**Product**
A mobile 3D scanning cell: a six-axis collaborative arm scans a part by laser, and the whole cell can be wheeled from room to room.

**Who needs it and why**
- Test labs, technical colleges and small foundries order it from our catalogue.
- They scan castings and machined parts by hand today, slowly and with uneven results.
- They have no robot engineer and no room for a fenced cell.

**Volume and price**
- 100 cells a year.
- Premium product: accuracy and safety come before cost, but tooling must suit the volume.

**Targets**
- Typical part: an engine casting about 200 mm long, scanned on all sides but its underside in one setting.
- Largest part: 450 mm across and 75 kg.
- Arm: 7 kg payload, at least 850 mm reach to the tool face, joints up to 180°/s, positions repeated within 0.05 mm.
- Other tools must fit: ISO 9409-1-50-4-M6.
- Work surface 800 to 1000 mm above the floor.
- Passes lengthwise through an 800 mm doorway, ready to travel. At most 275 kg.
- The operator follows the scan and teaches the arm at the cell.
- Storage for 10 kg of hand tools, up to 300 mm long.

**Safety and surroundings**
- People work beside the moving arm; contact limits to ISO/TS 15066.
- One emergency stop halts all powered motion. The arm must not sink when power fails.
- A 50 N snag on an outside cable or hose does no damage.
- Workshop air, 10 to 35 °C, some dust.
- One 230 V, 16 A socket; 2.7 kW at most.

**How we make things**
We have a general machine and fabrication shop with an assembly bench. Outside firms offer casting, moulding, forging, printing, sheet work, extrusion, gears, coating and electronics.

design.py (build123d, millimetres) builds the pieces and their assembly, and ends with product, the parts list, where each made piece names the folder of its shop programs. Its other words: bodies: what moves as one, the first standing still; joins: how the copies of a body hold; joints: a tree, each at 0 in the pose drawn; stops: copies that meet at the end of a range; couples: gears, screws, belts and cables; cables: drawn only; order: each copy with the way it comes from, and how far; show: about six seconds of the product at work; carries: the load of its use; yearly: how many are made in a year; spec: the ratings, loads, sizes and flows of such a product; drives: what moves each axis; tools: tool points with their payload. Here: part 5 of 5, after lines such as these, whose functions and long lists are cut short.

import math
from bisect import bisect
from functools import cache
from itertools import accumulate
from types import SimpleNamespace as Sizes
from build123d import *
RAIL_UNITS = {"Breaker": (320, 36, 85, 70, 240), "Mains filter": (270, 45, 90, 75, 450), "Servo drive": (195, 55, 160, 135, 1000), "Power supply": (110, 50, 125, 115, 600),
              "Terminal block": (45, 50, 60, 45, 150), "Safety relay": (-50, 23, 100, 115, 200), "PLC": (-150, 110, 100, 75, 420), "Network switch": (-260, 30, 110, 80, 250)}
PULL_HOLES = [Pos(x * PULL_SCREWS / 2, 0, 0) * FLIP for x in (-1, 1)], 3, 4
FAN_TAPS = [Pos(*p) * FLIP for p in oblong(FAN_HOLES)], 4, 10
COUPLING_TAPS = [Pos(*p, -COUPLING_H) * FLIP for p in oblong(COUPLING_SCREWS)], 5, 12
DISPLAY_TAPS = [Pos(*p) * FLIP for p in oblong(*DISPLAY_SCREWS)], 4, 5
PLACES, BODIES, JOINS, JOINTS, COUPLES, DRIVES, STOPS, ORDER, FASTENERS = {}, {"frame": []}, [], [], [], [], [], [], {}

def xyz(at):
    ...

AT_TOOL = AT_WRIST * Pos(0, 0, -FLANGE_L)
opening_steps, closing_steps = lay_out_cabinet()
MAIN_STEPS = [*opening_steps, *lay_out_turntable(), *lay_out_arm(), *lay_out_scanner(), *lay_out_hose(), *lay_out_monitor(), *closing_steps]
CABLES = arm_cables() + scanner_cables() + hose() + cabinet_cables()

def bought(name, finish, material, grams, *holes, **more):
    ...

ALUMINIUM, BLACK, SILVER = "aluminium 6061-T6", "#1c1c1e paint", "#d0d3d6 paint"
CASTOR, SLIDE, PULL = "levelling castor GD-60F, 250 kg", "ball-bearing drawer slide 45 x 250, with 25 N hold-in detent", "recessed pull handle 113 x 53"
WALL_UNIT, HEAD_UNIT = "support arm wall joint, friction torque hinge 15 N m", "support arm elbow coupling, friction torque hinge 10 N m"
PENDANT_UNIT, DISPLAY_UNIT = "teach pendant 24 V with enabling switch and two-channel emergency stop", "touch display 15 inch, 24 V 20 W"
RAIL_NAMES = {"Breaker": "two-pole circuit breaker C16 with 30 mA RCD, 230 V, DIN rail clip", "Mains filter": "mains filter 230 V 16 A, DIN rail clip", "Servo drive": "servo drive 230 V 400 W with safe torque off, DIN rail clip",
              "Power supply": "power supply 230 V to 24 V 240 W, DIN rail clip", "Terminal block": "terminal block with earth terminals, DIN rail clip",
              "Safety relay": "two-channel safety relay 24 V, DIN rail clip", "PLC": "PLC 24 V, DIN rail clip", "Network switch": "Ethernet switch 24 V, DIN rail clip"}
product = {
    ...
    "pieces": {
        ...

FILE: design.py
        "Recessed pull": bought(PULL, "chrome", "zinc", 95, PULL_HOLES), "Pull liner": bought(PULL, "black plastic", "ABS", 6),
        "Earth lug": bought("ring terminal M5, 2.5 mm2", "tin", "copper", 1),
        "Magnet catch": bought("magnet catch 20 N", "black plastic", "PA6", 25), "DIN rail": bought("DIN rail 35 x 7.5", "zinc steel", "steel", 240),
        **{name: bought(RAIL_NAMES[name], "light grey plastic", "PC", unit[4]) for name, unit in RAIL_UNITS.items()},
        "Arm controller": bought("robot controller 230 V, 48 V 1500 W output, with braking shunt, safe stop inputs and two fused safe outputs", "light grey paint", "steel", 15000),
        "Computer": bought("industrial computer 230 V 350 W, with 24 V outputs", "black paint", "steel", 9000),
        "Fan": bought("filter fan 120 mm, 24 V 4 W", "black plastic", "PBT", 160, FAN_TAPS), "Mains inlet": bought("mains inlet 230 V 16 A with two-pole isolator switch, fuse and terminal cover", "black plastic", "PA6", 60),
        "Shelf grommet": bought("rubber grommet 70 mm", "black rubber", "rubber EPDM", 12), "Hose grommet": bought("rubber conduit grommet 34 mm", "black rubber", "rubber EPDM", 8),
        "Case grommet": bought("rubber grommet 24 mm for a 3 mm wall", "black rubber", "rubber EPDM", 4),
        "Pendant": bought(PENDANT_UNIT, "#2b2c2f plastic", "ABS", 840), "Stop button": bought(PENDANT_UNIT, "red plastic", "ABS", 20),
        "Wall joint": bought(WALL_UNIT, BLACK, "aluminium", 900), "Wall knuckle": bought(WALL_UNIT, BLACK, "aluminium", 700),
        "Head knuckle": bought(HEAD_UNIT, BLACK, "aluminium", 700), "Head coupling": bought(HEAD_UNIT, BLACK, "aluminium", 280, COUPLING_TAPS),
        "Display": bought(DISPLAY_UNIT, "#b4b7bd paint", "aluminium", 2700, DISPLAY_TAPS), "Display glass": bought(DISPLAY_UNIT, "#0c0d10 plastic", "glass", 300),
        "Display gasket": bought(DISPLAY_UNIT, "black rubber", "rubber EPDM", 10),
    },
    "bodies": BODIES,
    # Every screw of the arm, the scanner's clamp, the turntable and the monitor arm is set with medium thread locker
    "joins": JOINS,
    # The ranges are the bare arm's. In this cell the controller keeps J1, J4, J5 and J6 within about 90 degrees of this pose, for the conduit, and J2 and J3 clear of cabinet and platter
    "joints": JOINTS,
    "stops": STOPS,
    "couples": COUPLES,
    # With the gear's own friction, each brake holds two and a half times what weight, scanner and payload put on its axis, or more.
    "drives": DRIVES,
    "tools": [{"on": "Tool flange-1", "at": xyz(AT_TOOL), "payload_kg": 7}],
    "cables": CABLES,
    "order": ORDER + MAIN_STEPS,
    "carries": [{"on": ["Platter-1"], "newtons": 750}],
    "spec": {"grams": 225000, "volts": 230, "watts": 2700, "mates": [["Tool flange-1", "PCD 50"]]},
    "show": [{"move": {"J1": -14, "J2": -12, "J3": -14, "J5": 25, "turntable": 90}, "seconds": 1.3},
             {"move": {"J1": 18, "J2": 2, "J3": 0, "J4": 28, "J5": 0, "J6": 70, "turntable": 180}, "seconds": 1.5},
             {"move": {"J1": 10, "J2": 22, "J3": 25, "J4": -24, "J5": -25, "J6": -60, "turntable": 270}, "seconds": 1.7},
             {"move": {"J1": 0, "J2": 0, "J3": 0, "J4": 0, "J5": 0, "J6": 0, "turntable": 360}, "seconds": 1.5}],
}
